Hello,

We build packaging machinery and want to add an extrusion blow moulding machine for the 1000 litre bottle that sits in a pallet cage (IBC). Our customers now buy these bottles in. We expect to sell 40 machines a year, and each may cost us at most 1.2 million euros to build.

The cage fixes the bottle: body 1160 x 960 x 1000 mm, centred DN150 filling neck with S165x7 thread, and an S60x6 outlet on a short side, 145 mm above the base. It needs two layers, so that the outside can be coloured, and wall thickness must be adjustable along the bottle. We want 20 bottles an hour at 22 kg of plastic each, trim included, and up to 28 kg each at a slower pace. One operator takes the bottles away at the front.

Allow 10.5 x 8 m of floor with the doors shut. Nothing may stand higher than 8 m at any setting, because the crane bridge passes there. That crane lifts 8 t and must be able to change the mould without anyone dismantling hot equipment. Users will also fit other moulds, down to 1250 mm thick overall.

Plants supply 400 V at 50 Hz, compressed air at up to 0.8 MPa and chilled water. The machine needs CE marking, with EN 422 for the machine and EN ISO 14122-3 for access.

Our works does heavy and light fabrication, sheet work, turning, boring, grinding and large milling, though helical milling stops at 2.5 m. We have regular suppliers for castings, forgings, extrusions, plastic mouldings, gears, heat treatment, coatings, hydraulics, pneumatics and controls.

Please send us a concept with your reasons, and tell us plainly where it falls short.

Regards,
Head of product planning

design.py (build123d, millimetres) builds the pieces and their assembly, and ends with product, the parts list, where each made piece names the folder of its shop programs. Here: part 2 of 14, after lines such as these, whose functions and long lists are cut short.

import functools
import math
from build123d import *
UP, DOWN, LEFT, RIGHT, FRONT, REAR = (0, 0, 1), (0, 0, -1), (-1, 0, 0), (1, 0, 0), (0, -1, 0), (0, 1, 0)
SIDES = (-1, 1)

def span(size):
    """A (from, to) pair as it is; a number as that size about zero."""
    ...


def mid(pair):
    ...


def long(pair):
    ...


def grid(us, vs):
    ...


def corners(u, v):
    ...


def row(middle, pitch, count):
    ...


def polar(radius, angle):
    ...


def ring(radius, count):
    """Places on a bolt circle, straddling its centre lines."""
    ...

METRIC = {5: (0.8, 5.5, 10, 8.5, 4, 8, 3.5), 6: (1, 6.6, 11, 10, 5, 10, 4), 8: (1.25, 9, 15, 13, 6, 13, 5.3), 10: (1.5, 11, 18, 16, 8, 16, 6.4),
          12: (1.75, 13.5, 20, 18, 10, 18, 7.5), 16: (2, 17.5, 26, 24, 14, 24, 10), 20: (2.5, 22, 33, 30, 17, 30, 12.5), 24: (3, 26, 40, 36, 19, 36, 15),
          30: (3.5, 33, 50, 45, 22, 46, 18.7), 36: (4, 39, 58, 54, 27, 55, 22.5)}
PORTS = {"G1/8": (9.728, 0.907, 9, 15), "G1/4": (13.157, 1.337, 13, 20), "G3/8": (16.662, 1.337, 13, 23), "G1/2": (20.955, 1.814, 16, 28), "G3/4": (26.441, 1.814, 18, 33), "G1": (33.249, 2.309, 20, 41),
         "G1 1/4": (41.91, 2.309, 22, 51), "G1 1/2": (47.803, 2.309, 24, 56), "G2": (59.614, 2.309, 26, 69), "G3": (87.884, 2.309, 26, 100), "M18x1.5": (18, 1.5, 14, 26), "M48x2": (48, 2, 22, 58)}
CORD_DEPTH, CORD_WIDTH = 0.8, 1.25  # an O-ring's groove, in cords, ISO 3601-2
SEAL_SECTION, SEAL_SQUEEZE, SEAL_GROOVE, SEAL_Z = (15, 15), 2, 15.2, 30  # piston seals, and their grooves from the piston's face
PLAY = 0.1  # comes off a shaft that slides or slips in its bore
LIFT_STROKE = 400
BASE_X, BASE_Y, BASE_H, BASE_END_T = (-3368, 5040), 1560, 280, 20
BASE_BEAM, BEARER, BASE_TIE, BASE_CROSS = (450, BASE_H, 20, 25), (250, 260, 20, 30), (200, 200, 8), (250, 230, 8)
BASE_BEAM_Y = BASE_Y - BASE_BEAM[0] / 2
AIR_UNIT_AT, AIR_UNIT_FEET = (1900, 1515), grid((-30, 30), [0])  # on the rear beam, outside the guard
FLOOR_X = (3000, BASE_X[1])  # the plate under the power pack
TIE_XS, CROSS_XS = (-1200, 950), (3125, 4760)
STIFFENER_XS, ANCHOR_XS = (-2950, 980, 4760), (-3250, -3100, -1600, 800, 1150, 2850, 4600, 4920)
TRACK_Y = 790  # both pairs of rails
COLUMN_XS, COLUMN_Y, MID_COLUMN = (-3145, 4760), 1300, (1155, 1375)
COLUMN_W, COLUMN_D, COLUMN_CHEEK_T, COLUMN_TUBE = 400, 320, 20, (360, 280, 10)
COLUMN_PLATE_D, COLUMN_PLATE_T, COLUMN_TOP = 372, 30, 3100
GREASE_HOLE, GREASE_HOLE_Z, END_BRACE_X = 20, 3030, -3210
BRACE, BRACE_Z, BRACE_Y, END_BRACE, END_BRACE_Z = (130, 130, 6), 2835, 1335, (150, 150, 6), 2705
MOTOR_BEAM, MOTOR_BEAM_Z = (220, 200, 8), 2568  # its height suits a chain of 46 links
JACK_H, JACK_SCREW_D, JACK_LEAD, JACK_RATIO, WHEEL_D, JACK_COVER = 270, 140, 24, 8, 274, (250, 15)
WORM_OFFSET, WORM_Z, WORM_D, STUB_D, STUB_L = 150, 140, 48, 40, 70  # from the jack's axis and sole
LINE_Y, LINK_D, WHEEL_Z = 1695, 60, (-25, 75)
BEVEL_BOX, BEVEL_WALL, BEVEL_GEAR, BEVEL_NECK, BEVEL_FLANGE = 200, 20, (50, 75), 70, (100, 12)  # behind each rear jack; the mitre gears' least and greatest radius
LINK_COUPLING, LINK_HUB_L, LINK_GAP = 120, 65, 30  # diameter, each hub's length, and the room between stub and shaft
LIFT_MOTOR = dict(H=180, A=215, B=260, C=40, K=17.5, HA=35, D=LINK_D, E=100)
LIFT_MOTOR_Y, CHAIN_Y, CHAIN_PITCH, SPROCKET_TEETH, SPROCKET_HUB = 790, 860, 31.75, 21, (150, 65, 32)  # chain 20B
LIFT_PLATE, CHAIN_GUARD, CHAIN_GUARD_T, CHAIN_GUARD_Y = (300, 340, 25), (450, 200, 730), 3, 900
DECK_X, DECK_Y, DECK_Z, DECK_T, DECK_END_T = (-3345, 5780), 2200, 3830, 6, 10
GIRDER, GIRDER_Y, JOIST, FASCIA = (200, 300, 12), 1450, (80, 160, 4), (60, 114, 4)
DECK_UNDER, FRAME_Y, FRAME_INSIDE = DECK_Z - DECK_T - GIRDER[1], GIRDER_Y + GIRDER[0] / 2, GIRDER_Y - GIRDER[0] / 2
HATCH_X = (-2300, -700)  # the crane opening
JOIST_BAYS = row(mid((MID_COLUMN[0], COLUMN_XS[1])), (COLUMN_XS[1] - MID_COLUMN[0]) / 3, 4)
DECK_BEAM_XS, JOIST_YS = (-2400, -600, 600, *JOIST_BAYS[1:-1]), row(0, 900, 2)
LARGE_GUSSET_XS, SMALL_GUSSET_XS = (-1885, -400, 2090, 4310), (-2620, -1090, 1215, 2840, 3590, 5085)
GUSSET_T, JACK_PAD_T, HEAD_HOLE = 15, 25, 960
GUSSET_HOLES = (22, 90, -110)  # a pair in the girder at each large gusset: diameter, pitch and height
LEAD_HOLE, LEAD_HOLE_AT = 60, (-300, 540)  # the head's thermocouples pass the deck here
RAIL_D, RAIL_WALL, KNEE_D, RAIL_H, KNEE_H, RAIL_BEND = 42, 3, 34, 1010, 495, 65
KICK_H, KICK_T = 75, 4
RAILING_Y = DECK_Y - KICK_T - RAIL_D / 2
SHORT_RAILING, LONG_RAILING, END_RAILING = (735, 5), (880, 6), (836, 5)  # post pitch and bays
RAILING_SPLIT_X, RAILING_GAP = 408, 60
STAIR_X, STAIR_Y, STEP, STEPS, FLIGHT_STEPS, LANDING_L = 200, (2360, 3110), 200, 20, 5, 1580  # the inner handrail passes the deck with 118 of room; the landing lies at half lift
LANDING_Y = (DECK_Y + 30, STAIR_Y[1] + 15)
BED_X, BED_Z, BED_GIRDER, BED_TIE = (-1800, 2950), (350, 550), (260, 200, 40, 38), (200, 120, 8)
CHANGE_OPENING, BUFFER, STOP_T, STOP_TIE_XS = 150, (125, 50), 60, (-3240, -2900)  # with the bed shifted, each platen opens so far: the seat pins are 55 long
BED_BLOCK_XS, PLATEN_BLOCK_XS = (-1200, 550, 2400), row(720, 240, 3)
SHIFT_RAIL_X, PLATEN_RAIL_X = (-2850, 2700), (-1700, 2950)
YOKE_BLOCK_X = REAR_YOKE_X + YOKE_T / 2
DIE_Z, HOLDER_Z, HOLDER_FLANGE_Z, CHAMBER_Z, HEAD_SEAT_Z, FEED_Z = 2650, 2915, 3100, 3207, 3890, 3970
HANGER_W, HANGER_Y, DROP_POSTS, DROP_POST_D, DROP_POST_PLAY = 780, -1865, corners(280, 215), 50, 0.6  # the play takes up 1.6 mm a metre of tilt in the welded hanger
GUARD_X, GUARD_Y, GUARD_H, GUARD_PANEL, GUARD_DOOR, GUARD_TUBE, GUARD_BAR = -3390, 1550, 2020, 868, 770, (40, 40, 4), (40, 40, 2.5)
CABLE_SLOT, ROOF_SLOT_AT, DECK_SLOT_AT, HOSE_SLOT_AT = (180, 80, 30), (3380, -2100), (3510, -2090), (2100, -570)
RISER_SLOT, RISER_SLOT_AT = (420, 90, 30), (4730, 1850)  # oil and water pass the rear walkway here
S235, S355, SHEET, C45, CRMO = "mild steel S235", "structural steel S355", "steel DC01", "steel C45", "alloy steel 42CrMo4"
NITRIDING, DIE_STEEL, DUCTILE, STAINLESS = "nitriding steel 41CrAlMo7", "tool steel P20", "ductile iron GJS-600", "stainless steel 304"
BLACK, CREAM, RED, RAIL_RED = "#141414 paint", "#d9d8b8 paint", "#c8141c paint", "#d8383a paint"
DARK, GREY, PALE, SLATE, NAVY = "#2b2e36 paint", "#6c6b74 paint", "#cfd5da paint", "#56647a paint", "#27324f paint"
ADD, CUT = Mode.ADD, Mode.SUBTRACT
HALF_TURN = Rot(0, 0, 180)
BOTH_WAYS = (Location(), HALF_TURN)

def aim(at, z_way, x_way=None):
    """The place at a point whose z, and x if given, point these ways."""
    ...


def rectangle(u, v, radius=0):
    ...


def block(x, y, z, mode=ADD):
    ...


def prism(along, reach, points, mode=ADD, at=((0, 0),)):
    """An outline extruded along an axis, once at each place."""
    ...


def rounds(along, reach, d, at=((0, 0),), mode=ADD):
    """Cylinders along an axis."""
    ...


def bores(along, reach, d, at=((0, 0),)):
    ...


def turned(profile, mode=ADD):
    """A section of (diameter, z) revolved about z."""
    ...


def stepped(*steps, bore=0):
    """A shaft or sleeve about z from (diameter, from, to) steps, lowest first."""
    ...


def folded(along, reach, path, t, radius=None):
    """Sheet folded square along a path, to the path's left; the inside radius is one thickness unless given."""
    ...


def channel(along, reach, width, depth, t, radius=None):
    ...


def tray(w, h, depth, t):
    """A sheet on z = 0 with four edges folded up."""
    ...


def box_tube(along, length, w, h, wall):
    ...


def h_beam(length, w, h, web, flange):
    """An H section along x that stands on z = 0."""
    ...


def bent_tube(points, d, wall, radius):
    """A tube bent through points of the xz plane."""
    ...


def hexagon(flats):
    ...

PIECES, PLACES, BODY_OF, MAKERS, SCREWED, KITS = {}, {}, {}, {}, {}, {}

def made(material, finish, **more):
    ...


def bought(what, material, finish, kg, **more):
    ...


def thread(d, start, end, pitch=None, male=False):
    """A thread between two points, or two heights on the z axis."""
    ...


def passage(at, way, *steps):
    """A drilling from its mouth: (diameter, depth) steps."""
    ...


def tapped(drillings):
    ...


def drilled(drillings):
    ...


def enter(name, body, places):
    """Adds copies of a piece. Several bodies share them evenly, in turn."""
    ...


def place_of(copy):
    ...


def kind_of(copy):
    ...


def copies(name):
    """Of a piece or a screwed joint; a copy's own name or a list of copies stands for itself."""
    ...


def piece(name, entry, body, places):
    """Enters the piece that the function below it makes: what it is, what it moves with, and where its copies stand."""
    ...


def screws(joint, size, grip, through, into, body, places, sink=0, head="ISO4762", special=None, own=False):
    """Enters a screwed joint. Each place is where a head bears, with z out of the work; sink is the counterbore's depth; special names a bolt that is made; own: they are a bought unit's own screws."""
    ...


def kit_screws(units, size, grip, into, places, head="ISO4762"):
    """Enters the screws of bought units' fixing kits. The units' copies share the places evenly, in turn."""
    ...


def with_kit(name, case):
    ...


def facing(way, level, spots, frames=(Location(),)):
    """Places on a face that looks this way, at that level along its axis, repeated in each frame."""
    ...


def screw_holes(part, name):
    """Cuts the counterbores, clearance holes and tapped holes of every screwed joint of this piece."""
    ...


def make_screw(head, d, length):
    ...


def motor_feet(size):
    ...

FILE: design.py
def seal_unit(bore, material):
    return bought(f"double-acting piston seal {bore} x {bore - 2 * SEAL_SECTION[0]} x {SEAL_SECTION[1]}, 400 bar", material, "black rubber", round(bore / 1200, 2))


def o_ring(bore, cord):
    """It lies in a groove of the inner piece, from z = 0, and seals this bore."""
    with BuildPart() as seal:
        with Locations((0, 0, CORD_WIDTH * cord / 2)):
            Torus(bore / 2 - (CORD_DEPTH - 0.5) * cord, cord / 2)
    return seal.part


def o_ring_groove(bore, cord, z):
    turned(rectangle((bore - 2 * CORD_DEPTH * cord, bore), (z, z + CORD_WIDTH * cord)), CUT)


def o_ring_unit(bore, cord, material):
    return bought(f"O-ring {bore - 2 * CORD_DEPTH * cord:.0f} x {cord}, {material}, 90 Shore", material, "black rubber", round(3e-6 * bore * cord ** 2, 3))


def lip_ring(rod, depth, width):
    """A rod seal or wiper from z = 0, its lip at the far end drawn into the rod."""
    root, lip = rod + 2 * depth, rod - depth / 4
    with BuildPart() as seal:
        turned([(rod + 1, 0), (root, 0), (root, width - 0.2), (rod + depth / 2, width - 0.2), (lip, 0.85 * width), (lip, 0.6 * width)])
    return seal.part


def lip_groove(rod, depth, width, z):
    turned(rectangle((rod, rod + 2 * depth), (z, z + width)), CUT)


def lip_unit(kind, rod, depth, width, material):
    return bought(f"{kind} {rod} x {rod + 2 * depth} x {width}, {material}", material, "black rubber", round(3.6e-6 * rod * depth * width, 3))


def own_screws(d, spots, head_z, length):
    add([Pos(x, y, head_z) * make_screw("ISO4762", d, head_z + length) for x, y in spots])


def own_threads(d, spots, length):
    return [thread(d, (x, y, 0), (x, y, -length), male=True) for x, y in spots]


def seats(name, d, spots, length, place=Location()):
    """The tapped holes for such screws, in the face on which the unit stands at this place."""
    pitch, found = METRIC[d][0], {}
    for k, (x, y) in enumerate(spots):
        mouth, end = ((place * Pos(x, y, -z)).position for z in (0, length + 2 * pitch))
        found[f"{name} {k + 1}"] = dict(passage(tuple(mouth), tuple((end - mouth).normalized()), (d, length + 2 * pitch), (d - pitch, length + 4 * pitch)), thread=thread(d, tuple(mouth), tuple(end)))
    return found


def through_seats(host, thickness, units):
    """The same through a sheet that stands at the place host, for these pieces or copies."""
    found = {}
    for copy in copies(units):
        for k, screw in enumerate(PIECES[kind_of(copy)]["threads"]):
            mouth, end = ((host.inverse() * place_of(copy) * Pos(*screw["from"][:2], -z)).position for z in (0, thickness))
            found[f"{copy} {k + 1}"] = dict(passage(tuple(mouth), tuple((end - mouth).normalized()), (screw["d"], thickness)), thread=thread(screw["d"], tuple(mouth), tuple(end)))
    return found


def cartridge(size, nose, depth, coil=0):
    """A screw-in valve, open from its nose to the cross holes in its sleeve. The nose reaches to that depth."""
    d, _, length, seat = PORTS[size]
    with BuildPart() as valve:
        stepped((nose - PLAY, -depth, 2 - length), (d, 2 - length, 0), (0.45 * d, 0, 70 + coil))
        prism("z", (0, 25), hexagon(0.86 * seat))
        if coil:
            rounds("z", (35, 55 + coil), seat)
        bores("z", (-depth, -length), nose - 8)
        for along in "xy":
            bores(along, nose, nose / 2, [(0, -(depth + length) / 2)])
    return valve.part


TERMINAL, TERMINAL_FEET = (260, 90, 60), grid((-120, 120), [0])
TERMINAL_PORTS = {"air": passage((-80, -TERMINAL[1] / 2, 20), REAR, (10, 40)), "bus": passage((-80, -TERMINAL[1] / 2, 45), REAR, (10, 10)), "spare": passage((-50, -TERMINAL[1] / 2, 45), REAR, (8, 10)),
                  **{f"{name} {k}": passage((x, -TERMINAL[1] / 2, z), REAR, (8, 15)) for k, x in enumerate(row(30, 50, 3), 1) for name, z in (("out", 14), ("in", 30), ("sensor", 46))}}


def valve_terminal():
    with BuildPart() as unit:
        block(*TERMINAL[:2], (0, 8))
        block(TERMINAL[0] - 44, TERMINAL[1], (0, TERMINAL[2] - 6))
        prism("z", (0, TERMINAL[2]), rectangle(42, TERMINAL[1] - 10, 3), at=grid(row(5, 50, 4), [0]))
        own_screws(6, TERMINAL_FEET, 8, 12)
        drilled(TERMINAL_PORTS)
    return unit.part


def terminal_unit():
    return bought("air valve terminal, three 5/2 valves, bus node with sensor inputs, 24 V 12 W", "aluminium", DARK, 2.2, threads=own_threads(6, TERMINAL_FEET, 12))


def plate(name, x, y, z, drillings=None):
    """A plain plate with the holes of its screwed joints."""
    with BuildPart() as part:
        block(x, y, z)
        if drillings:
            drilled(drillings)
        if name:
            screw_holes(part, name)
    return part.part


def sawn_tube(along, length, section, name=None):
    with BuildPart() as part:
        box_tube(along, length, *section)
        if name:
            screw_holes(part, name)
    return part.part


# ================================================================ Base

WEB_INSIDE, ANCHOR_Y = BASE_BEAM_Y - BASE_BEAM[2] / 2, BASE_BEAM[0] / 2 - 45


def jacking_holes(side):
    """For the screws on which the base is levelled until it is grouted"""
    spots = [(x + 70 - mid(BASE_X), side * ANCHOR_Y) for x in ANCHOR_XS[1:]]
    return {at: dict(passage((*at, 0), UP, (24, BASE_BEAM[3])), thread=thread(24, (*at, 0), (*at, BASE_BEAM[3]))) for at in spots}


@piece("Base beam", made(S355, BLACK, threads=tapped(jacking_holes(-1))), "frame", [Pos(mid(BASE_X), -BASE_BEAM_Y, 0)])
def make_base_beam():
    with BuildPart() as beam:
        h_beam(long(BASE_X), *BASE_BEAM)
        bores("z", (0, BASE_BEAM[3]), 26, [(x - mid(BASE_X), -ANCHOR_Y) for x in ANCHOR_XS])  # for M24 anchors
        drilled(jacking_holes(-1))
        screw_holes(beam, "Base beam")
    return beam.part


REAR_BEAM, AIR_UNIT = Pos(mid(BASE_X), BASE_BEAM_Y, 0), Pos(*AIR_UNIT_AT, BASE_H) * Rot(0, 0, -90)
AIR_UNIT_SEATS = seats("air", 8, AIR_UNIT_FEET, 14, REAR_BEAM.inverse() * AIR_UNIT)


@piece("Rear base beam", made(S355, BLACK, threads=tapped({**jacking_holes(1), **AIR_UNIT_SEATS})), "frame", [REAR_BEAM])
def make_rear_base_beam():
    mirrored = mirror(make_base_beam(), Plane.XZ)
    with BuildPart() as beam:
        add(mirrored)
        drilled(AIR_UNIT_SEATS)
    return beam.part


@piece("Rail bearer", made(S355, BLACK), "frame", [Pos(mid((BASE_X[0], FLOOR_X[0])), side * TRACK_Y, 0) for side in SIDES])
def make_rail_bearer():
    with BuildPart() as beam:
        h_beam(FLOOR_X[0] - BASE_X[0], *BEARER)
        screw_holes(beam, "Rail bearer")
    return beam.part


@piece("Inner base tie", made(S235, BLACK), "frame", [Pos(x, 0, BEARER[1] / 2) for x in TIE_XS])
def make_inner_base_tie():
    return sawn_tube("y", 2 * TRACK_Y - BEARER[2], BASE_TIE)


@piece("Outer base tie", made(S235, BLACK), "frame", [Pos(x, side * mid((TRACK_Y + BEARER[2] / 2, WEB_INSIDE)), BEARER[1] / 2) for side, xs in zip(SIDES, (TIE_XS + STOP_TIE_XS, TIE_XS)) for x in xs])
def make_outer_base_tie():
    return sawn_tube("y", WEB_INSIDE - TRACK_Y - BEARER[2] / 2, BASE_TIE)


@piece("Base cross beam", made(S235, BLACK), "frame", [Pos(x, 0, BASE_H / 2) for x in CROSS_XS])
def make_base_cross_beam():
    return sawn_tube("y", 2 * WEB_INSIDE, BASE_CROSS)


@piece("Base end plate", made(S235, BLACK), "frame", [Pos(x + side * BASE_END_T / 2, 0, 0) for side, x in zip(SIDES, BASE_X)])
def make_base_end_plate():
    return plate(None, BASE_END_T, 2 * BASE_Y, (0, BASE_H))


@piece("Base stiffener", made(S235, BLACK), "frame", [Pos(x, side * (BASE_BEAM_Y + BASE_BEAM[2] / 2 + 100), BASE_H / 2) for side in SIDES for x in STIFFENER_XS])
def make_base_stiffener():
    return plate(None, 20, 200, BASE_H - 2 * BASE_BEAM[3])


@piece("Base floor plate", made(S235, BLACK), "frame", [Pos(mid(FLOOR_X), 0, BASE_H)])
def make_base_floor_plate():
    return plate("Base floor plate", long(FLOOR_X), 2 * (BASE_Y - BASE_BEAM[0]), (-BASE_BEAM[3], 0))


SILL_X = (GUARD_X + 2 * GUARD_PANEL + 4, MID_COLUMN[0] - COLUMN_W / 2 - 5)


SILL_T, SCANNER_AT, SCANNER_FEET = 10, (80 - long(SILL_X) / 2, -150), grid([0], span(130))
SCANNER_TAPS = [(SCANNER_AT[0] + x, SCANNER_AT[1] + y) for x, y in SCANNER_FEET]


@piece("Sill plate", made(S235, CREAM, threads=[thread(6, (*at, SILL_T), (*at, 0)) for at in SCANNER_TAPS]), "frame", [Pos(mid(SILL_X), -BASE_BEAM_Y, BASE_H)])
def make_sill_plate():
    return plate(None, long(SILL_X), BASE_BEAM[0], (0, SILL_T), {at: passage((*at, SILL_T), DOWN, (6, SILL_T)) for at in SCANNER_TAPS})


# ================================================================ Columns

COLUMN_PAIRS = [*grid(COLUMN_XS, [COLUMN_Y]), MID_COLUMN]  # left, right, middle
COLUMNS = [Pos(x, side * y, 0) for x, y in COLUMN_PAIRS for side in SIDES]  # of each pair, the front one first
COLUMN_FOOT_Z = BASE_H + COLUMN_PLATE_T
CHEEKS = [Pos(side * (COLUMN_W - COLUMN_CHEEK_T) / 2, 0, COLUMN_FOOT_Z) for side in SIDES]
COLUMN_L = COLUMN_TOP - COLUMN_PLATE_T - COLUMN_FOOT_Z


@piece("Column foot", made(S235, CREAM), "frame", [column * Pos(0, 0, BASE_H) for column in COLUMNS])
def make_column_foot():
    return plate("Column foot", COLUMN_W, COLUMN_PLATE_D, (0, COLUMN_PLATE_T))


@piece("Column tube", made(S355, CREAM), "frame", [column * Pos(0, 0, COLUMN_FOOT_Z) for column in COLUMNS])
def make_column_tube():
    with BuildPart() as tube:
        box_tube("z", (0, COLUMN_L), *COLUMN_TUBE)
        bores("y", (-COLUMN_D / 2, 0), GREASE_HOLE, [(0, GREASE_HOLE_Z - COLUMN_FOOT_Z)])  # the jack's spindle is greased through it
    return tube.part


@piece("Column cheek", made(S355, CREAM), "frame", [column * cheek for column in COLUMNS for cheek in CHEEKS])
def make_column_cheek():
    return plate(None, COLUMN_CHEEK_T, COLUMN_D, (0, COLUMN_L))


@piece("Column cap", made(S235, CREAM), "frame", [column * Pos(0, 0, COLUMN_TOP) for column in COLUMNS])
def make_column_cap():
    with BuildPart() as cap:
        block(COLUMN_W, COLUMN_PLATE_D, (-COLUMN_PLATE_T, 0))
        bores("z", (-COLUMN_PLATE_T, 0), JACK_SCREW_D + 40)
        screw_holes(cap, "Column cap")
    return cap.part


@piece("End brace", made(S235, CREAM), "frame", [Pos(END_BRACE_X, 0, END_BRACE_Z)])
def make_end_brace():
    return sawn_tube("y", 2 * (COLUMN_Y - LIFT_PLATE[2]) - COLUMN_TUBE[1], END_BRACE)


@piece("Motor beam", made(S235, CREAM), "frame", [Pos(COLUMN_XS[1], 0, MOTOR_BEAM_Z)])
def make_motor_beam():
    return sawn_tube("y", 2 * COLUMN_Y - COLUMN_TUBE[1], MOTOR_BEAM)


@piece("Side brace", made(S235, CREAM), "frame", [Pos(mid((MID_COLUMN[0], COLUMN_XS[1])), side * BRACE_Y, BRACE_Z) for side in SIDES])
def make_side_brace():
    return sawn_tube("x", COLUMN_XS[1] - MID_COLUMN[0] - COLUMN_W, BRACE)


@piece("Rear brace", made(S235, CREAM), "frame", [Pos(mid((COLUMN_XS[0], MID_COLUMN[0])), BRACE_Y, BRACE_Z)])
def make_rear_brace():
    return sawn_tube("x", MID_COLUMN[0] - COLUMN_XS[0] - COLUMN_W, BRACE)


screws("column feet", (16, 55), COLUMN_PLATE_T, ["Column foot"], ["Base beam", "Rear base beam"], "frame", facing(UP, COLUMN_FOOT_Z, corners(130, 162), COLUMNS))


# ================================================================ Platform lift: six self-locking jacks on one line of shafts

JACK = f"worm gearbox lead screw jack 200 kN, Tr{JACK_SCREW_D}x{JACK_LEAD}, ratio {JACK_RATIO}, stroke {LIFT_STROKE}; the rear ones with a flanged spiral bevel gearbox {BEVEL_BOX}, 1 to 1, 1200 N m"
JACKS = [column * Pos(0, 0, COLUMN_TOP) * BOTH_WAYS[k // 2 % 2] for k, column in enumerate(COLUMNS)]  # the outer worms lie toward the middle
JACK_BOLTS, JACK_TOP_BOLTS = corners(160, 173), grid((-42, 42), [0])
JACK_TOP = DECK_UNDER - JACK_PAD_T - COLUMN_TOP
WORM_XS, LINK_Z = [(jack * Pos(WORM_OFFSET, 0, 0)).position.X for jack in JACKS[::2]], COLUMN_TOP + WORM_Z
MID_SET_BACK, WORM_COVER_TAPS = MID_COLUMN[1] - COLUMN_Y, corners(32, 36)
CROSS_SHAFTS = [aim((x, mid((-y, COLUMN_Y)), LINK_Z), REAR) for x, (_, y) in zip(WORM_XS, COLUMN_PAIRS)]
LINE_SHAFTS = [aim((mid((x, WORM_XS[2])), LINE_Y, LINK_Z), RIGHT) for x in WORM_XS[:2]]
CROSS_SHAFT_LS = [y + COLUMN_Y - 2 * (STUB_L + LINK_GAP) - COLUMN_D for _, y in COLUMN_PAIRS]
LINE_SHAFT_LS = [long((x, WORM_XS[2])) - BEVEL_BOX - 2 * (STUB_L + LINK_GAP) for x in WORM_XS[:2]]
LINK_BODIES = ["left cross shaft", "right cross shaft", "mid cross shaft"]
JACK_HOUSING, REAR_JACK_HOUSING = (bought(JACK, "cast iron", CREAM, kg, threads=own_threads(12, JACK_BOLTS, 20)) for kg in (150, 182))


def jack_housing(tap_depth):
    w = COLUMN_D / 2
    with BuildPart() as housing:
        prism("x", COLUMN_W, [(-w, 0), (w, 0), (w, JACK_H - 30), (w - 30, JACK_H), (30 - w, JACK_H), (-w, JACK_H - 30)])
        block(COLUMN_W - 2 * COLUMN_CHEEK_T, COLUMN_PLATE_D, (0, 15))
        own_screws(12, JACK_BOLTS, 15, 20)
        bores("z", (0, JACK_H), JACK_SCREW_D + PLAY)
        stepped((JACK_COVER[0], JACK_H, JACK_H + JACK_COVER[1]), bore=JACK_SCREW_D + 12)
        bores("z", tuple(WORM_Z + z for z in WHEEL_Z), WHEEL_D + 4)
        bores("y", COLUMN_D - 40, WORM_D + 4, [(WORM_OFFSET, WORM_Z)])
        bores("y", COLUMN_D, STUB_D + PLAY, [(WORM_OFFSET, WORM_Z)])
        for side in SIDES:  # tapped holes for a bearing cover or a bevel box
            bores("y", (side * w, side * (w - tap_depth)), 10, [(WORM_OFFSET + u, WORM_Z + v) for u, v in WORM_COVER_TAPS])
    return housing.part


@piece("Front jack housing", JACK_HOUSING, "frame", JACKS[::2])
def make_front_jack_housing():
    return jack_housing(12)


BEVEL_BOXES = [aim((x, y + COLUMN_D / 2, LINK_Z), REAR, way) for x, (_, y), way in zip(WORM_XS, COLUMN_PAIRS, (RIGHT, LEFT, RIGHT))]


def bevel_box(place, capped):
    """It stands with its flange on the jack's rear face, z = 0. The line shaft runs along x; at the line's ends a cap covers the spare stub"""
    centre, (flange, t) = LINE_Y - place.position.Y, BEVEL_FLANGE
    with BuildPart() as box:
        prism("z", (0, t), rectangle(flange, flange, 8))
        rounds("z", (0, centre), BEVEL_NECK)
        prism("x", BEVEL_BOX, rectangle(BEVEL_BOX, BEVEL_BOX, 10), at=[(0, centre)])
        if capped:
            rounds("x", (-BEVEL_BOX / 2 - STUB_L - 6, 0), STUB_D + 10, [(0, centre)])
        prism("x", BEVEL_BOX - 2 * BEVEL_WALL, rectangle(*2 * [BEVEL_BOX - 2 * BEVEL_WALL]), CUT, [(0, centre)])
        bores("x", BEVEL_BOX + 2 * STUB_L + 4, STUB_D + PLAY, [(0, centre)])
        bores("z", (0, centre), STUB_D + PLAY)
        own_screws(10, WORM_COVER_TAPS, t, 18)
    return box.part


def rear_jack_housing(pair):
    box = JACKS[2 * pair + 1].inverse() * BEVEL_BOXES[pair] * bevel_box(BEVEL_BOXES[pair], pair < 2)
    case = jack_housing(18)
    with BuildPart() as housing:
        add([case, box])
    return housing.part


@piece("Left rear jack housing", REAR_JACK_HOUSING, "frame", [JACKS[1]])
def make_left_rear_jack_housing():
    return rear_jack_housing(0)


@piece("Right rear jack housing", REAR_JACK_HOUSING, "frame", [JACKS[3]])
def make_right_rear_jack_housing():
    return rear_jack_housing(1)


@piece("Mid rear jack housing", REAR_JACK_HOUSING, "frame", [JACKS[5]])
def make_mid_rear_jack_housing():
    return rear_jack_housing(2)


@piece("Jack wheel nut", bought(JACK, "bronze CuSn12", "bronze", 29), [f"jack nut {k}" for k in range(1, len(JACKS) + 1)], [jack * Pos(0, 0, WORM_Z) for jack in JACKS])
def make_jack_wheel_nut():
    with BuildPart() as nut:
        stepped((WHEEL_D, WHEEL_Z[0], WHEEL_Z[1] - PLAY), bore=JACK_SCREW_D + PLAY)
        Torus(WORM_OFFSET, WORM_D / 2 + 0.5, mode=CUT)
    return nut.part


@piece("Jack spindle", bought(JACK, C45, "blackened steel", 100, threads=[thread(16, (x, y, JACK_TOP), (x, y, JACK_TOP - 52)) for x, y in JACK_TOP_BOLTS]), "platform", JACKS)
def make_jack_spindle():
    with BuildPart() as spindle:
        stepped((JACK_SCREW_D + 30, -LIFT_STROKE - 30, -LIFT_STROKE), (JACK_SCREW_D, -LIFT_STROKE, JACK_H), (JACK_SCREW_D + 10, JACK_H, JACK_TOP))  # a stop collar at each end
        bores("z", (JACK_TOP - 52, JACK_TOP), 16, JACK_TOP_BOLTS)
    return spindle.part


@piece("Jack worm", bought(JACK, C45, CREAM, 5), LINK_BODIES, [aim((x, -y, LINK_Z), REAR) for x, (_, y) in zip(WORM_XS, COLUMN_PAIRS)])
def make_jack_worm():
    w = COLUMN_D / 2
    with BuildPart() as worm:
        stepped((STUB_D, -w, 20 + PLAY - w), (WORM_D, 20 + PLAY - w, w - 20 - PLAY), (STUB_D, w - 20 - PLAY, w + STUB_L))
    return worm.part


def mitre_gear(apex):
    """Module 6, 25 teeth, above its cone's apex on z."""
    (toe, heel), back = BEVEL_GEAR, BEVEL_BOX / 2 - BEVEL_WALL - PLAY
    turned([(0, apex + toe), (2 * toe - 1, apex + toe), (2 * heel - 1, apex + heel), (LINK_D, apex + heel), (LINK_D, apex + back), (0, apex + back)])


@piece("Rear jack worm", bought(JACK, C45, CREAM, 10), LINK_BODIES, [aim((x, COLUMN_Y, LINK_Z), FRONT) for x in WORM_XS])
def make_rear_jack_worm():
    w, apex = COLUMN_D / 2, COLUMN_Y - LINE_Y
    start, end = 20 + PLAY - w, w - 20 - PLAY - MID_SET_BACK
    with BuildPart() as worm:  # it runs on into the bevel box
        stepped((STUB_D, apex + BEVEL_GEAR[1], start), (WORM_D, start, end), (STUB_D, end, w + STUB_L))
        mitre_gear(apex)
    return worm.part


@piece("Jack take-off", bought(JACK, C45, "steel", 6), "line shaft", [aim((x, LINE_Y, LINK_Z), way) for x, way in zip(WORM_XS, (RIGHT, LEFT, RIGHT))])
def make_jack_take_off():
    inside = BEVEL_BOX / 2 - BEVEL_WALL - PLAY
    with BuildPart() as shaft:  # the right one passes on 420 N m to four jacks
        rounds("z", BEVEL_BOX + 2 * STUB_L, STUB_D)
        rounds("z", (-inside, 10 - inside), LINK_D)
        mitre_gear(0)
    return shaft.part


def link_shaft(length):
    with BuildPart() as shaft:
        rounds("z", length, LINK_D)
    return shaft.part


@piece("Cross shaft", made(C45, CREAM), LINK_BODIES[:2], CROSS_SHAFTS[:2])
def make_cross_shaft():
    return link_shaft(CROSS_SHAFT_LS[0])


@piece("Mid cross shaft", made(C45, CREAM), LINK_BODIES[2], CROSS_SHAFTS[2:])
def make_mid_cross_shaft():
    return link_shaft(CROSS_SHAFT_LS[2])


@piece("Line shaft", made(C45, CREAM), "line shaft", LINE_SHAFTS[:1])
def make_line_shaft():
    return link_shaft(LINE_SHAFT_LS[0])


@piece("Right line shaft", made(C45, CREAM), "line shaft", LINE_SHAFTS[1:])
def make_right_line_shaft():
    return link_shaft(LINE_SHAFT_LS[1])


@piece("Link coupling", bought(f"elastic jaw coupling size 55 with half-shell clamp hubs, bores {STUB_D} and {LINK_D}, 825 N m, 1650 at most", "steel", "#8c2430 paint", 8), [*LINK_BODIES, "line shaft", "line shaft"],
       [shaft * aim((0, 0, side * length / 2), (0, 0, side)) for shaft, length in zip(CROSS_SHAFTS + LINE_SHAFTS, CROSS_SHAFT_LS + LINE_SHAFT_LS) for side in SIDES])
def make_link_coupling():
    """It takes up 1 mm of offset and 2 of length; with its half shells off, the shaft lifts out."""
    hub, hubs = LINK_COUPLING - 10, {LINK_D: (-LINK_HUB_L, 0), STUB_D: (LINK_GAP + LINK_HUB_L, LINK_GAP)}
    with BuildPart() as coupling:
        stepped((hub, -LINK_HUB_L, -5), (LINK_COUPLING, -5, LINK_GAP + 5), (hub, LINK_GAP + 5, LINK_GAP + LINK_HUB_L))
        for bore, (mouth, floor) in hubs.items():
            way = math.copysign(1, floor - mouth)
            spots = grid(span(hub - 28), [mouth + way * 22])
            bores("z", (mouth, floor), bore)
            block(hub, 3, (mouth, mouth + way * 45), CUT)
            bores("y", (18, hub), METRIC[12][2], spots)
            rounds("y", (-10, 18), 12, spots)
            rounds("y", (18, 30), METRIC[12][3], spots)
    return coupling.part


GEAR_MOTOR = "helical gear motor 7.5 kW, 55 rpm, plain shaft 60, height 180, with brake"
MOTOR_PLATE_Z = MOTOR_BEAM_Z + MOTOR_BEAM[1] / 2
LIFT_DRIVE = Pos(COLUMN_XS[1], LIFT_MOTOR_Y, MOTOR_PLATE_Z + 25 + LIFT_MOTOR["H"]) * Rot(0, 0, 90)
SPROCKET_R = CHAIN_PITCH / 2 / math.sin(math.pi / SPROCKET_TEETH)
CHAIN_ENDS = Vector(COLUMN_XS[1], CHAIN_Y, LIFT_DRIVE.position.Z), Vector(WORM_XS[1], CHAIN_Y, LINK_Z)


@piece("Lift motor plate", made(S235, CREAM), "frame", [Pos(COLUMN_XS[1], LIFT_MOTOR_Y - 170, MOTOR_PLATE_Z)])
def make_lift_motor_plate():
    return plate("Lift motor plate", *LIFT_PLATE[:2], (0, LIFT_PLATE[2]))


BRACE_FLANGES = enter("Lift motor plate", "frame", [aim((COLUMN_XS[0], side * (COLUMN_Y - COLUMN_TUBE[1] / 2), END_BRACE_Z), (0, -side, 0), UP) for side in SIDES])  # the same plate ends the brace


@piece("Lift gear motor", bought(GEAR_MOTOR, "cast iron", "#24407e paint", 110), "frame", [LIFT_DRIVE])
def make_lift_gear_motor():
    h = LIFT_MOTOR["H"]
    with BuildPart() as cowl:
        turned([(0, 0), (261, 0), (261, 120, 25), (0, 120)])
    with BuildPart() as case:
        block((-325, -15), 290, (-h, LIFT_MOTOR["HA"] - h))
        prism("x", (-320, -1), [(-88, -h), (88, -h), (88, 115, 70), (-88, 115, 70)])
        prism("x", (-620, -320), [polar(r, a + da) for a in range(0, 360, 15) for r, da in ((112, -3), (130, -1), (130, 1), (112, 3))], at=[(0, -13)])
        block((-540, -420), 120, (90, 175))
        add(aim((-620, 0, -13), LEFT) * cowl.part)
        bores("z", (-h, LIFT_MOTOR["HA"] - h), LIFT_MOTOR["K"], motor_feet(LIFT_MOTOR))
        bores("x", (-200, 0), LIFT_MOTOR["D"] + PLAY)
        bores("x", (-150, -80), 140)
    return with_kit("Lift gear motor", case.part)


@piece("Lift motor shaft", bought(GEAR_MOTOR, C45, "steel", 5.7), "lift motor", [LIFT_DRIVE])
def make_lift_motor_shaft():
    with BuildPart() as shaft:
        rounds("x", (-199, LIFT_MOTOR["E"]), LIFT_MOTOR["D"])
        rounds("x", (PLAY - 150, -80 - PLAY), 136)
    return shaft.part


SPROCKETS, SPROCKET_SCREWS = [Pos(end) * Rot(0, 0, 90) for end in CHAIN_ENDS], [(-40, 46)]


@piece("Sprocket", bought(f"sprocket 20B-1, {SPROCKET_TEETH} teeth, with slit clamping hub for an M20 screw, bore {LINK_D}, 2500 N m", C45, "blackened steel", 10,
                          threads=[thread(20, (x, -1.5, z), (x, -52, z)) for x, z in SPROCKET_SCREWS]), ["lift motor", LINK_BODIES[1]], SPROCKETS)
def make_sprocket():
    """About x, with the teeth at x = 0 and the hub behind them."""
    hub, length, seat = SPROCKET_HUB
    with BuildPart() as wheel:
        rounds("x", 18, 2 * SPROCKET_R)
        bores("x", 18, 19.05, ring(SPROCKET_R, SPROCKET_TEETH))
        rounds("x", (-length, 0), hub)
        bores("x", 2 * length, LINK_D)
        block((-length, -9), 3, (-LINK_D / 2 - 25, hub), CUT)
        block((-12, -9), (0, hub), hub, CUT)  # this cut frees one jaw from the wheel
        bores("y", (seat, hub), METRIC[20][2], SPROCKET_SCREWS)
        bores("y", (0, seat), METRIC[20][1], SPROCKET_SCREWS)
        bores("y", (-hub, 0), 20, SPROCKET_SCREWS)
    return wheel.part


screws("sprockets", (20, 80), SPROCKET_HUB[2], [], [], ["lift motor", LINK_BODIES[1]], facing(REAR, SPROCKET_HUB[2], SPROCKET_SCREWS, SPROCKETS))


@piece("Lift chain", bought("roller chain 20B-1, 46 links with its connecting link", "steel", "blackened steel", 5.5), "frame", [aim(CHAIN_ENDS[0], REAR, tuple(CHAIN_ENDS[1] - CHAIN_ENDS[0]))])
def make_lift_chain():
    centres = (CHAIN_ENDS[1] - CHAIN_ENDS[0]).length
    with BuildPart() as chain:
        with BuildSketch(), Locations((centres / 2, 0)):
            SlotCenterToCenter(centres, 2 * SPROCKET_R + 26)
            SlotCenterToCenter(centres, 2 * SPROCKET_R + PLAY, mode=CUT)
        extrude(amount=18, both=True)
    return chain.part


CHAIN_GUARD_AT = Pos(COLUMN_XS[1] + (LIFT_PLATE[0] - CHAIN_GUARD[0]) / 2 + CHAIN_GUARD_T, CHAIN_GUARD_Y, MOTOR_PLATE_Z) * HALF_TURN


@piece("Chain guard", made(SHEET, CREAM), "frame", [CHAIN_GUARD_AT])
def make_chain_guard():
    """It stands on the motor's beam; the cross shaft passes through a slot."""
    (width, depth, height), shaft = CHAIN_GUARD, CHAIN_GUARD_AT.position.X - WORM_XS[1]
    with BuildPart() as guard:
        channel("z", (0, height), width, depth, CHAIN_GUARD_T)
        prism("y", (0, CHAIN_GUARD_T), rectangle(LINK_D + 16, (-LINK_D / 2 - 8, height), LINK_D / 2), CUT, [(shaft, LINK_Z - MOTOR_PLATE_Z)])
        screw_holes(guard, "Chain guard")
    return guard.part


screws("chain guard", (8, 16), CHAIN_GUARD_T, ["Chain guard"], ["Lift motor plate"], "frame", facing(LEFT, -CHAIN_GUARD[0] / 2, grid((130, 180), [LIFT_PLATE[2] / 2]), [CHAIN_GUARD_AT]), head="ISO7380")
screws("jacks", (12, 35), 15, [], ["Column cap"], "frame", facing(UP, 15, JACK_BOLTS, JACKS), own=True)
kit_screws(["Lift gear motor"], (16, 55), LIFT_MOTOR["HA"], "Lift motor plate", facing(UP, LIFT_MOTOR["HA"] - LIFT_MOTOR["H"], motor_feet(LIFT_MOTOR), [LIFT_DRIVE]))


# ================================================================ Platform

DECK_SOLE, GIRDER_Z = DECK_Z - DECK_T, DECK_UNDER + GIRDER[1] / 2
DECK_INSIDE = (DECK_X[0] + DECK_END_T, DECK_X[1] - DECK_END_T)
JACK_PADS = [Pos(x, 0, DECK_UNDER) * turn * Pos(0, -COLUMN_Y, 0) for x, _ in COLUMN_PAIRS for turn in BOTH_WAYS]
WING = DECK_Y - FASCIA[0] - FRAME_Y
END_BAY = (COLUMN_XS[1] + GIRDER[0] / 2, DECK_INSIDE[1])


def wings(xs):
    return [Pos(x, 0, DECK_SOLE) * turn * Pos(0, FRAME_Y, 0) for turn in BOTH_WAYS[::-1] for x in xs]


JACK_PAD_L, JACK_TOP_GRIP, TOOLING_HOLE = 2 * (FRAME_Y - COLUMN_Y), 8, 5.5


@piece("Jack pad", made(S235, CREAM), "platform", JACK_PADS)
def make_jack_pad():
    mid_bolts = [(x, y + COLUMN_Y - MID_COLUMN[1]) for x, y in JACK_TOP_BOLTS]  # a second pair of holes suits the mid jacks
    with BuildPart() as pad:
        block(COLUMN_W, JACK_PAD_L, (-JACK_PAD_T, 0))
        bores("z", (-JACK_PAD_T, 0), TOOLING_HOLE, corners(100, 100))  # it is screwed down by these to be counterbored
        drilled({at: passage((*at, 0), DOWN, (METRIC[16][2], JACK_PAD_T - JACK_TOP_GRIP), (METRIC[16][1], JACK_PAD_T)) for at in mid_bolts})
        screw_holes(pad, "Jack pad")
    return pad.part


GAUGE_ROD_AT, GAUGE_ROD, GAUGE_GUIDE, LIMIT_THREAD = (COLUMN_XS[1] + 150, -1515), (25, 980), (70, 20, 28), (12, 1)
LIMIT_SEATS = [((side * GAUGE_GUIDE[2] / 2, 0, -GAUGE_GUIDE[1] / 2), (side * GAUGE_GUIDE[0] / 2, 0, -GAUGE_GUIDE[1] / 2)) for side in SIDES]
LIMIT_PLUG = passage((0, 0, 50), DOWN, (6, 6))

@piece("Height rod", made(STAINLESS, "stainless"), "platform", [Pos(*GAUGE_ROD_AT, DECK_UNDER - JACK_PAD_T)])
def make_height_rod():
    d, length = GAUGE_ROD
    with BuildPart() as rod:
        rounds("z", (-length, 0), d)
        for side, lift in zip(SIDES, (0, LIFT_STROKE)):  # each limit switch opens at its hole
            bores("x", (side * d / 2, side * 4), LIMIT_THREAD[0], [(0, -JACK_TOP - GAUGE_GUIDE[1] / 2 - lift)])
    return rod.part


@piece("Height rod guide", made(S235, CREAM, threads=[thread(LIMIT_THREAD[0], *seat, LIMIT_THREAD[1]) for seat in LIMIT_SEATS]), "frame", [Pos(*GAUGE_ROD_AT, COLUMN_TOP)])
def make_height_rod_guide():
    w, t, bore = GAUGE_GUIDE
    with BuildPart() as guide:
        block(w, (-30, -GAUGE_ROD_AT[1] - COLUMN_Y - COLUMN_PLATE_D / 2), (-t, 0))
        bores("z", (-t, 0), bore)
        bores("x", w, LIMIT_THREAD[0], [(0, -t / 2)])
    return guide.part


@piece("Lift limit switch", bought("inductive limit switch M12x1, 4 mm, 24 V", "brass, nickel plated", "nickel", 0.03, threads=[thread(LIMIT_THREAD[0], 0, 40, LIMIT_THREAD[1], True)]), "frame",
       [PLACES["Height rod guide"][0] * aim(inner, (side, 0, 0)) for side, (inner, _) in zip(SIDES, LIMIT_SEATS)])
def make_lift_limit_switch():
    seat = (GAUGE_GUIDE[0] - GAUGE_GUIDE[2]) / 2
    with BuildPart() as switch:
        stepped((LIMIT_THREAD[0], 0, 40), (10, 40, LIMIT_PLUG["at"][2]))
        prism("z", (seat, seat + 4), hexagon(17))
        drilled({"plug": LIMIT_PLUG})
    return switch.part


@piece("Deck girder", made(S355, CREAM), "platform", [Pos(mid(DECK_X), side * GIRDER_Y, GIRDER_Z) for side in SIDES])
def make_deck_girder():
    d, pitch, z = GUSSET_HOLES
    with BuildPart() as girder:
        box_tube("x", long(DECK_INSIDE), *GIRDER)
        bores("y", GIRDER[0], d, [(x, z) for gusset_x in LARGE_GUSSET_XS for x in row(gusset_x - mid(DECK_X), pitch, 2)])
        screw_holes(girder, "Deck girder")
    return girder.part


@piece("Deck beam", made(S355, CREAM), "platform", [Pos(x, 0, GIRDER_Z) for x in (*COLUMN_XS, MID_COLUMN[0], *DECK_BEAM_XS)])
def make_deck_beam():
    """The first three lie on the jacks."""
    return sawn_tube("y", 2 * FRAME_INSIDE, GIRDER, "Deck beam")


@piece("Deck joist", made(S235, CREAM), "platform", [Pos(mid(bay), y, DECK_SOLE - JOIST[1] / 2) for bay in zip(JOIST_BAYS, JOIST_BAYS[1:]) for y in JOIST_YS])
def make_deck_joist():
    return sawn_tube("x", long(JOIST_BAYS) - GIRDER[0], JOIST)


@piece("Left joist", made(S235, CREAM), "platform", [Pos(mid((COLUMN_XS[0], DECK_BEAM_XS[0])), y, DECK_SOLE - JOIST[1] / 2) for y in JOIST_YS])
def make_left_joist():
    return sawn_tube("x", DECK_BEAM_XS[0] - COLUMN_XS[0] - GIRDER[0], JOIST)


@piece("Right joist", made(S235, CREAM), "platform", [Pos(mid(END_BAY), y, DECK_SOLE - JOIST[1] / 2) for y in JOIST_YS])
def make_right_joist():
    return sawn_tube("x", long(END_BAY), JOIST)


@piece("Deck end plate", made(S235, CREAM), "platform", [Pos(mid(ends), 0, DECK_SOLE) for ends in zip(DECK_X, DECK_INSIDE)])
def make_deck_end_plate():
    half = [(FRAME_Y, -GIRDER[1]), (DECK_Y - FASCIA[0], -FASCIA[1]), (DECK_Y, -FASCIA[1]), (DECK_Y, 0)]
    with BuildPart() as end:
        prism("x", DECK_END_T, half + [(-y, z) for y, z in half[::-1]])
    return end.part


def gusset(root, tip):
    with BuildPart() as part:
        prism("x", GUSSET_T, [(0, 0), (0, -root), (WING, -tip), (WING, 0)])
    return part.part


@piece("Large gusset", made(S235, CREAM), "platform", wings(LARGE_GUSSET_XS))
def make_large_gusset():
    return gusset(280, 105)


@piece("Small gusset", made(S235, CREAM), "platform", wings(SMALL_GUSSET_XS))
def make_small_gusset():
    return gusset(125, 90)


@piece("Deck fascia", made(S235, CREAM), "platform", [Pos(mid(DECK_X), side * (DECK_Y - FASCIA[0] / 2), DECK_SOLE - FASCIA[1] / 2) for side in SIDES])
def make_deck_fascia():
    return sawn_tube("x", long(DECK_INSIDE), FASCIA)


@piece("Front walkway", made(S235, CREAM), "platform", [Pos(0, 0, DECK_SOLE)])
def make_front_walkway():
    with BuildPart() as walkway:
        block(DECK_X, (-DECK_Y, -FRAME_INSIDE), (0, DECK_T))
        prism("z", (0, DECK_T), rectangle(*CABLE_SLOT), CUT, [DECK_SLOT_AT])
        bores("z", (0, DECK_T), DROP_POST_D + 4, [(x, HANGER_Y + y) for x, y in DROP_POSTS])
    return walkway.part


@piece("Rear walkway", made(S235, CREAM), "platform", [Pos(0, 0, DECK_SOLE)])
def make_rear_walkway():
    with BuildPart() as walkway:
        block(DECK_X, (FRAME_INSIDE, DECK_Y), (0, DECK_T))
        prism("z", (0, DECK_T), rectangle(*RISER_SLOT), CUT, [RISER_SLOT_AT])
    return walkway.part


@piece("Left deck plate", made(S235, CREAM), "platform", [Pos(mid((DECK_X[0], HATCH_X[0])), 0, DECK_SOLE)])
def make_left_deck_plate():
    return plate(None, HATCH_X[0] - DECK_X[0], 2 * FRAME_INSIDE, (0, DECK_T))


@piece("Main deck plate", made(S235, CREAM), "platform", [Pos(0, 0, DECK_SOLE)])
def make_main_deck_plate():
    with BuildPart() as deck:
        block((HATCH_X[1], DECK_X[1]), 2 * FRAME_INSIDE, (0, DECK_T))
        bores("z", (0, DECK_T), HEAD_HOLE + 30)
        bores("z", (0, DECK_T), LEAD_HOLE, [LEAD_HOLE_AT])
        prism("z", (0, DECK_T), rectangle(*CABLE_SLOT), CUT, [HOSE_SLOT_AT])
    return deck.part


@piece("Head seat", made(S355, CREAM), "platform", [Pos(0, 0, DECK_Z)])
def make_head_seat():
    with BuildPart() as seat:
        block(1360, 1200, (0, HEAD_SEAT_Z - DECK_Z))
        bores("z", (0, HEAD_SEAT_Z - DECK_Z), HEAD_HOLE)
        bores("z", (0, HEAD_SEAT_Z - DECK_Z), LEAD_HOLE, [LEAD_HOLE_AT])
        screw_holes(seat, "Head seat")
    return seat.part


screws("jack tops", (16, 55), JACK_TOP_GRIP, ["Jack pad"], [], "platform", facing(UP, JACK_TOP + JACK_TOP_GRIP, JACK_TOP_BOLTS, JACKS), sink=JACK_PAD_T - JACK_TOP_GRIP)
screws("jack pads", (12, 45), 12, ["Jack pad"], ["Deck girder", "Deck beam"], "platform", facing(DOWN, -12, grid((-150, 150), [COLUMN_Y - GIRDER_Y]) + [(0, 200)], JACK_PADS), sink=JACK_PAD_T - 12)


# ================================================================ Railings and stair

def run(railing):
    return railing[0] * railing[1]


SHORT_RAILINGS = [Pos(RAILING_SPLIT_X - (RAILING_GAP + run(SHORT_RAILING)) / 2, side * RAILING_Y, DECK_Z) for side in SIDES]
LONG_RAILINGS = [Pos(RAILING_SPLIT_X + (RAILING_GAP + run(LONG_RAILING)) / 2, -RAILING_Y, DECK_Z)]
END_RAILINGS = [*(Pos(x - side * (DECK_Y - RAILING_Y), 0, DECK_Z) * Rot(0, 0, 90) for side, x in zip(SIDES, DECK_X)), Pos(RAILING_SPLIT_X + (RAILING_GAP + run(END_RAILING)) / 2, RAILING_Y, DECK_Z)]
RAILINGS = {"Short": (SHORT_RAILING, SHORT_RAILINGS), "Long": (LONG_RAILING, LONG_RAILINGS), "End": (END_RAILING, END_RAILINGS)}
REAR_KICK_X = (DECK_X[0], RAILING_SPLIT_X + RAILING_GAP + run(END_RAILING))  # the way to the stair lies beyond it


def hoop_path(length, rise=0):
    return [(-length / 2, 0), (-length / 2, RAIL_H), (length / 2, RAIL_H + rise), (length / 2, rise)]


def half_hoop_path(length):
    """A hoop that is longer than a bar of tube is butt-welded from two halves."""
    return [*hoop_path(length)[:2], (0, RAIL_H)]


def hoop(path):
    with BuildPart() as tube:
        bent_tube(path, RAIL_D, RAIL_WALL, RAIL_BEND)
    return tube.part


def knee_rail(length, slope=0):
    """Runs through the posts; its ends are notched to the hoop's legs."""
    reach = length / math.cos(math.radians(slope))
    with BuildPart() as tube:
        rounds("x", reach, KNEE_D)
        bores("x", reach, KNEE_D - 2 * RAIL_WALL)
        with Locations(*(Pos(x, 0, 0) * Rot(0, slope, 0) for x in span(reach))):
            Cylinder(RAIL_D / 2, 4 * RAIL_D, mode=CUT)
    return tube.part


@piece("Short hoop", made(S235, RAIL_RED), "platform", SHORT_RAILINGS)
def make_short_hoop():
    return hoop(hoop_path(run(SHORT_RAILING)))


@piece("Long hoop", made(S235, RAIL_RED), "platform", [at * turn for at in LONG_RAILINGS for turn in BOTH_WAYS])
def make_long_hoop():
    return hoop(half_hoop_path(run(LONG_RAILING)))


@piece("End hoop", made(S235, RAIL_RED), "platform", [at * turn for at in END_RAILINGS for turn in BOTH_WAYS])
def make_end_hoop():
    return hoop(half_hoop_path(run(END_RAILING)))


@piece("Short knee rail", made(S235, RAIL_RED), "platform", [at * Pos(0, 0, KNEE_H) for at in SHORT_RAILINGS])
def make_short_knee_rail():
    return knee_rail(run(SHORT_RAILING))


@piece("Long knee rail", made(S235, RAIL_RED), "platform", [at * Pos(0, 0, KNEE_H) for at in LONG_RAILINGS])
def make_long_knee_rail():
    return knee_rail(run(LONG_RAILING))


@piece("End knee rail", made(S235, RAIL_RED), "platform", [at * Pos(0, 0, KNEE_H) for at in END_RAILINGS])
def make_end_knee_rail():
    return knee_rail(run(END_RAILING))


@piece("Railing post", made(S235, RAIL_RED), "platform", [at * Pos(x, 0, 0) for (pitch, bays), places in RAILINGS.values() for at in places for x in row(0, pitch, bays - 1)])
def make_railing_post():
    with BuildPart() as post:
        stepped((RAIL_D, 0, RAIL_H - 8), bore=RAIL_D - 2 * RAIL_WALL)
        bores("x", 2 * RAIL_D, RAIL_D, [(0, RAIL_H)])
        bores("x", 2 * RAIL_D, KNEE_D + 0.5, [(0, KNEE_H)])
    return post.part


@piece("Front kick plate", made(S235, RAIL_RED), "platform", [Pos(mid(DECK_X), KICK_T / 2 - DECK_Y, DECK_Z)])
def make_front_kick_plate():
    return plate(None, long(DECK_X), KICK_T, (0, KICK_H))


@piece("Rear kick plate", made(S235, RAIL_RED), "platform", [Pos(mid(REAR_KICK_X), DECK_Y - KICK_T / 2, DECK_Z)])
def make_rear_kick_plate():
    return plate(None, long(REAR_KICK_X), KICK_T, (0, KICK_H))


@piece("End kick plate", made(S235, RAIL_RED), "platform", [Pos(x - side * KICK_T / 2, 0, DECK_Z) for side, x in zip(SIDES, DECK_X)])
def make_end_kick_plate():
    return plate(None, KICK_T, 2 * (DECK_Y - KICK_T), (0, KICK_H))


STAIR_RISE, STAIR_SLOPE, STRINGER_T, TREAD_T, LANDING_T, LANDING_LEG = STEP * STEPS, 45, 8, 4, 5, (100, 100, 5)
LANDING = Pos(STAIR_X + STAIR_RISE + LANDING_L / 2, mid(LANDING_Y), COLUMN_PLATE_T + STAIR_RISE)
LANDING_RUN, HANDRAIL_RUN = long(LANDING_Y) - 175, (STAIR_RISE - STEP) / 2 - RAILING_GAP
LANDING_RAILS = [*(LANDING * Pos(x, long(LANDING_Y) / 2 - 40, 0) for x in span(LANDING_RUN + RAILING_GAP)), LANDING * Pos(LANDING_L / 2 - 40, -12, 0) * Rot(0, 0, 90)]
HANDRAILS = [Pos(STAIR_X + STEP + HANDRAIL_RUN / 2 + on, y + side * RAIL_D / 2, COLUMN_PLATE_T + STEP - 100 + on) for side, y in zip(SIDES, STAIR_Y) for on in (0, HANDRAIL_RUN + RAILING_GAP)]


@piece("Stair stringer", made(S235, CREAM), "frame", [Pos(STAIR_X, y - side * STRINGER_T / 2, COLUMN_PLATE_T) for side, y in zip(SIDES, STAIR_Y)])
def make_stair_stringer():
    with BuildPart() as stringer:
        prism("y", STRINGER_T, [(-30, 0), (300, 0), (STAIR_RISE, STAIR_RISE - 300), (STAIR_RISE, STAIR_RISE), (STAIR_RISE - 30, STAIR_RISE)])
    return stringer.part


@piece("Stair tread", made(S235, CREAM), "frame", [Pos(STAIR_X + STEP * k, mid(STAIR_Y), COLUMN_PLATE_T + STEP * k) for k in range(0, STEPS, FLIGHT_STEPS)])
def make_stair_tread():
    """Five steps are folded from one sheet; their risers are open for the toe."""
    width = long(STAIR_Y) - 2 * STRINGER_T
    with BuildPart() as steps:
        folded("y", width, [(STEP * ((k + 1) // 2), STEP * (k // 2)) for k in range(2 * FLIGHT_STEPS + 1)], TREAD_T)
        for k in range(1, FLIGHT_STEPS + 1):
            prism("x", (STEP * k - TREAD_T, STEP * k), rectangle(width - 120, STEP - 80, 20), CUT, [(0, STEP * (k - 0.5))])
    return steps.part


@piece("Landing", made(S235, CREAM), "frame", [LANDING * Rot(180, 0, 0)])
def make_landing():
    with BuildPart() as landing:
        tray(LANDING_L, long(LANDING_Y), 120, LANDING_T)
    return landing.part


@piece("Landing leg", made(S235, CREAM), "frame", [LANDING * Pos(160, y, -STAIR_RISE) for y in row(mid(STAIR_Y) - mid(LANDING_Y), long(STAIR_Y) - 120, 2)])
def make_landing_leg():
    return sawn_tube("z", (0, STAIR_RISE - LANDING_T), LANDING_LEG)


STAIR_FEET = enter("Column foot", "frame", [Pos(x, leg.position.Y, 0) for leg in PLACES["Landing leg"] for x in (STAIR_X + 135, leg.position.X)])  # each takes four M16 anchors


@piece("Stair handrail", made(S235, RAIL_RED), "frame", HANDRAILS)
def make_stair_handrail():
    return hoop(hoop_path(HANDRAIL_RUN, HANDRAIL_RUN))


@piece("Stair knee rail", made(S235, RAIL_RED), "frame", [at * Pos(0, 0, KNEE_H + HANDRAIL_RUN / 2) * Rot(0, -STAIR_SLOPE, 0) for at in HANDRAILS])
def make_stair_knee_rail():
    return knee_rail(HANDRAIL_RUN, STAIR_SLOPE)


@piece("Landing hoop", made(S235, RAIL_RED), "frame", LANDING_RAILS)
def make_landing_hoop():
    return hoop(hoop_path(LANDING_RUN))


@piece("Landing knee rail", made(S235, RAIL_RED), "frame", [at * Pos(0, 0, KNEE_H) for at in LANDING_RAILS])
def make_landing_knee_rail():
    return knee_rail(LANDING_RUN)


# ================================================================ Clamp bed, which shifts on the base

def tracks(xs, z):
    return [Pos(x, side * TRACK_Y, z) for x in xs for side in SIDES]


SHIFT_RAILS, PLATEN_RAILS = tracks([mid(SHIFT_RAIL_X)], BEARER[1]), tracks([mid(PLATEN_RAIL_X)], BED_Z[1])
BED_BLOCKS, YOKE_BLOCKS = tracks(BED_BLOCK_XS, BEARER[1]), tracks([YOKE_BLOCK_X], BED_Z[1])
PLATEN_BLOCKS = tracks([side * x for side in SIDES for x in PLATEN_BLOCK_XS], BED_Z[1])
PLATEN_BODIES = ["left platen", "right platen"]
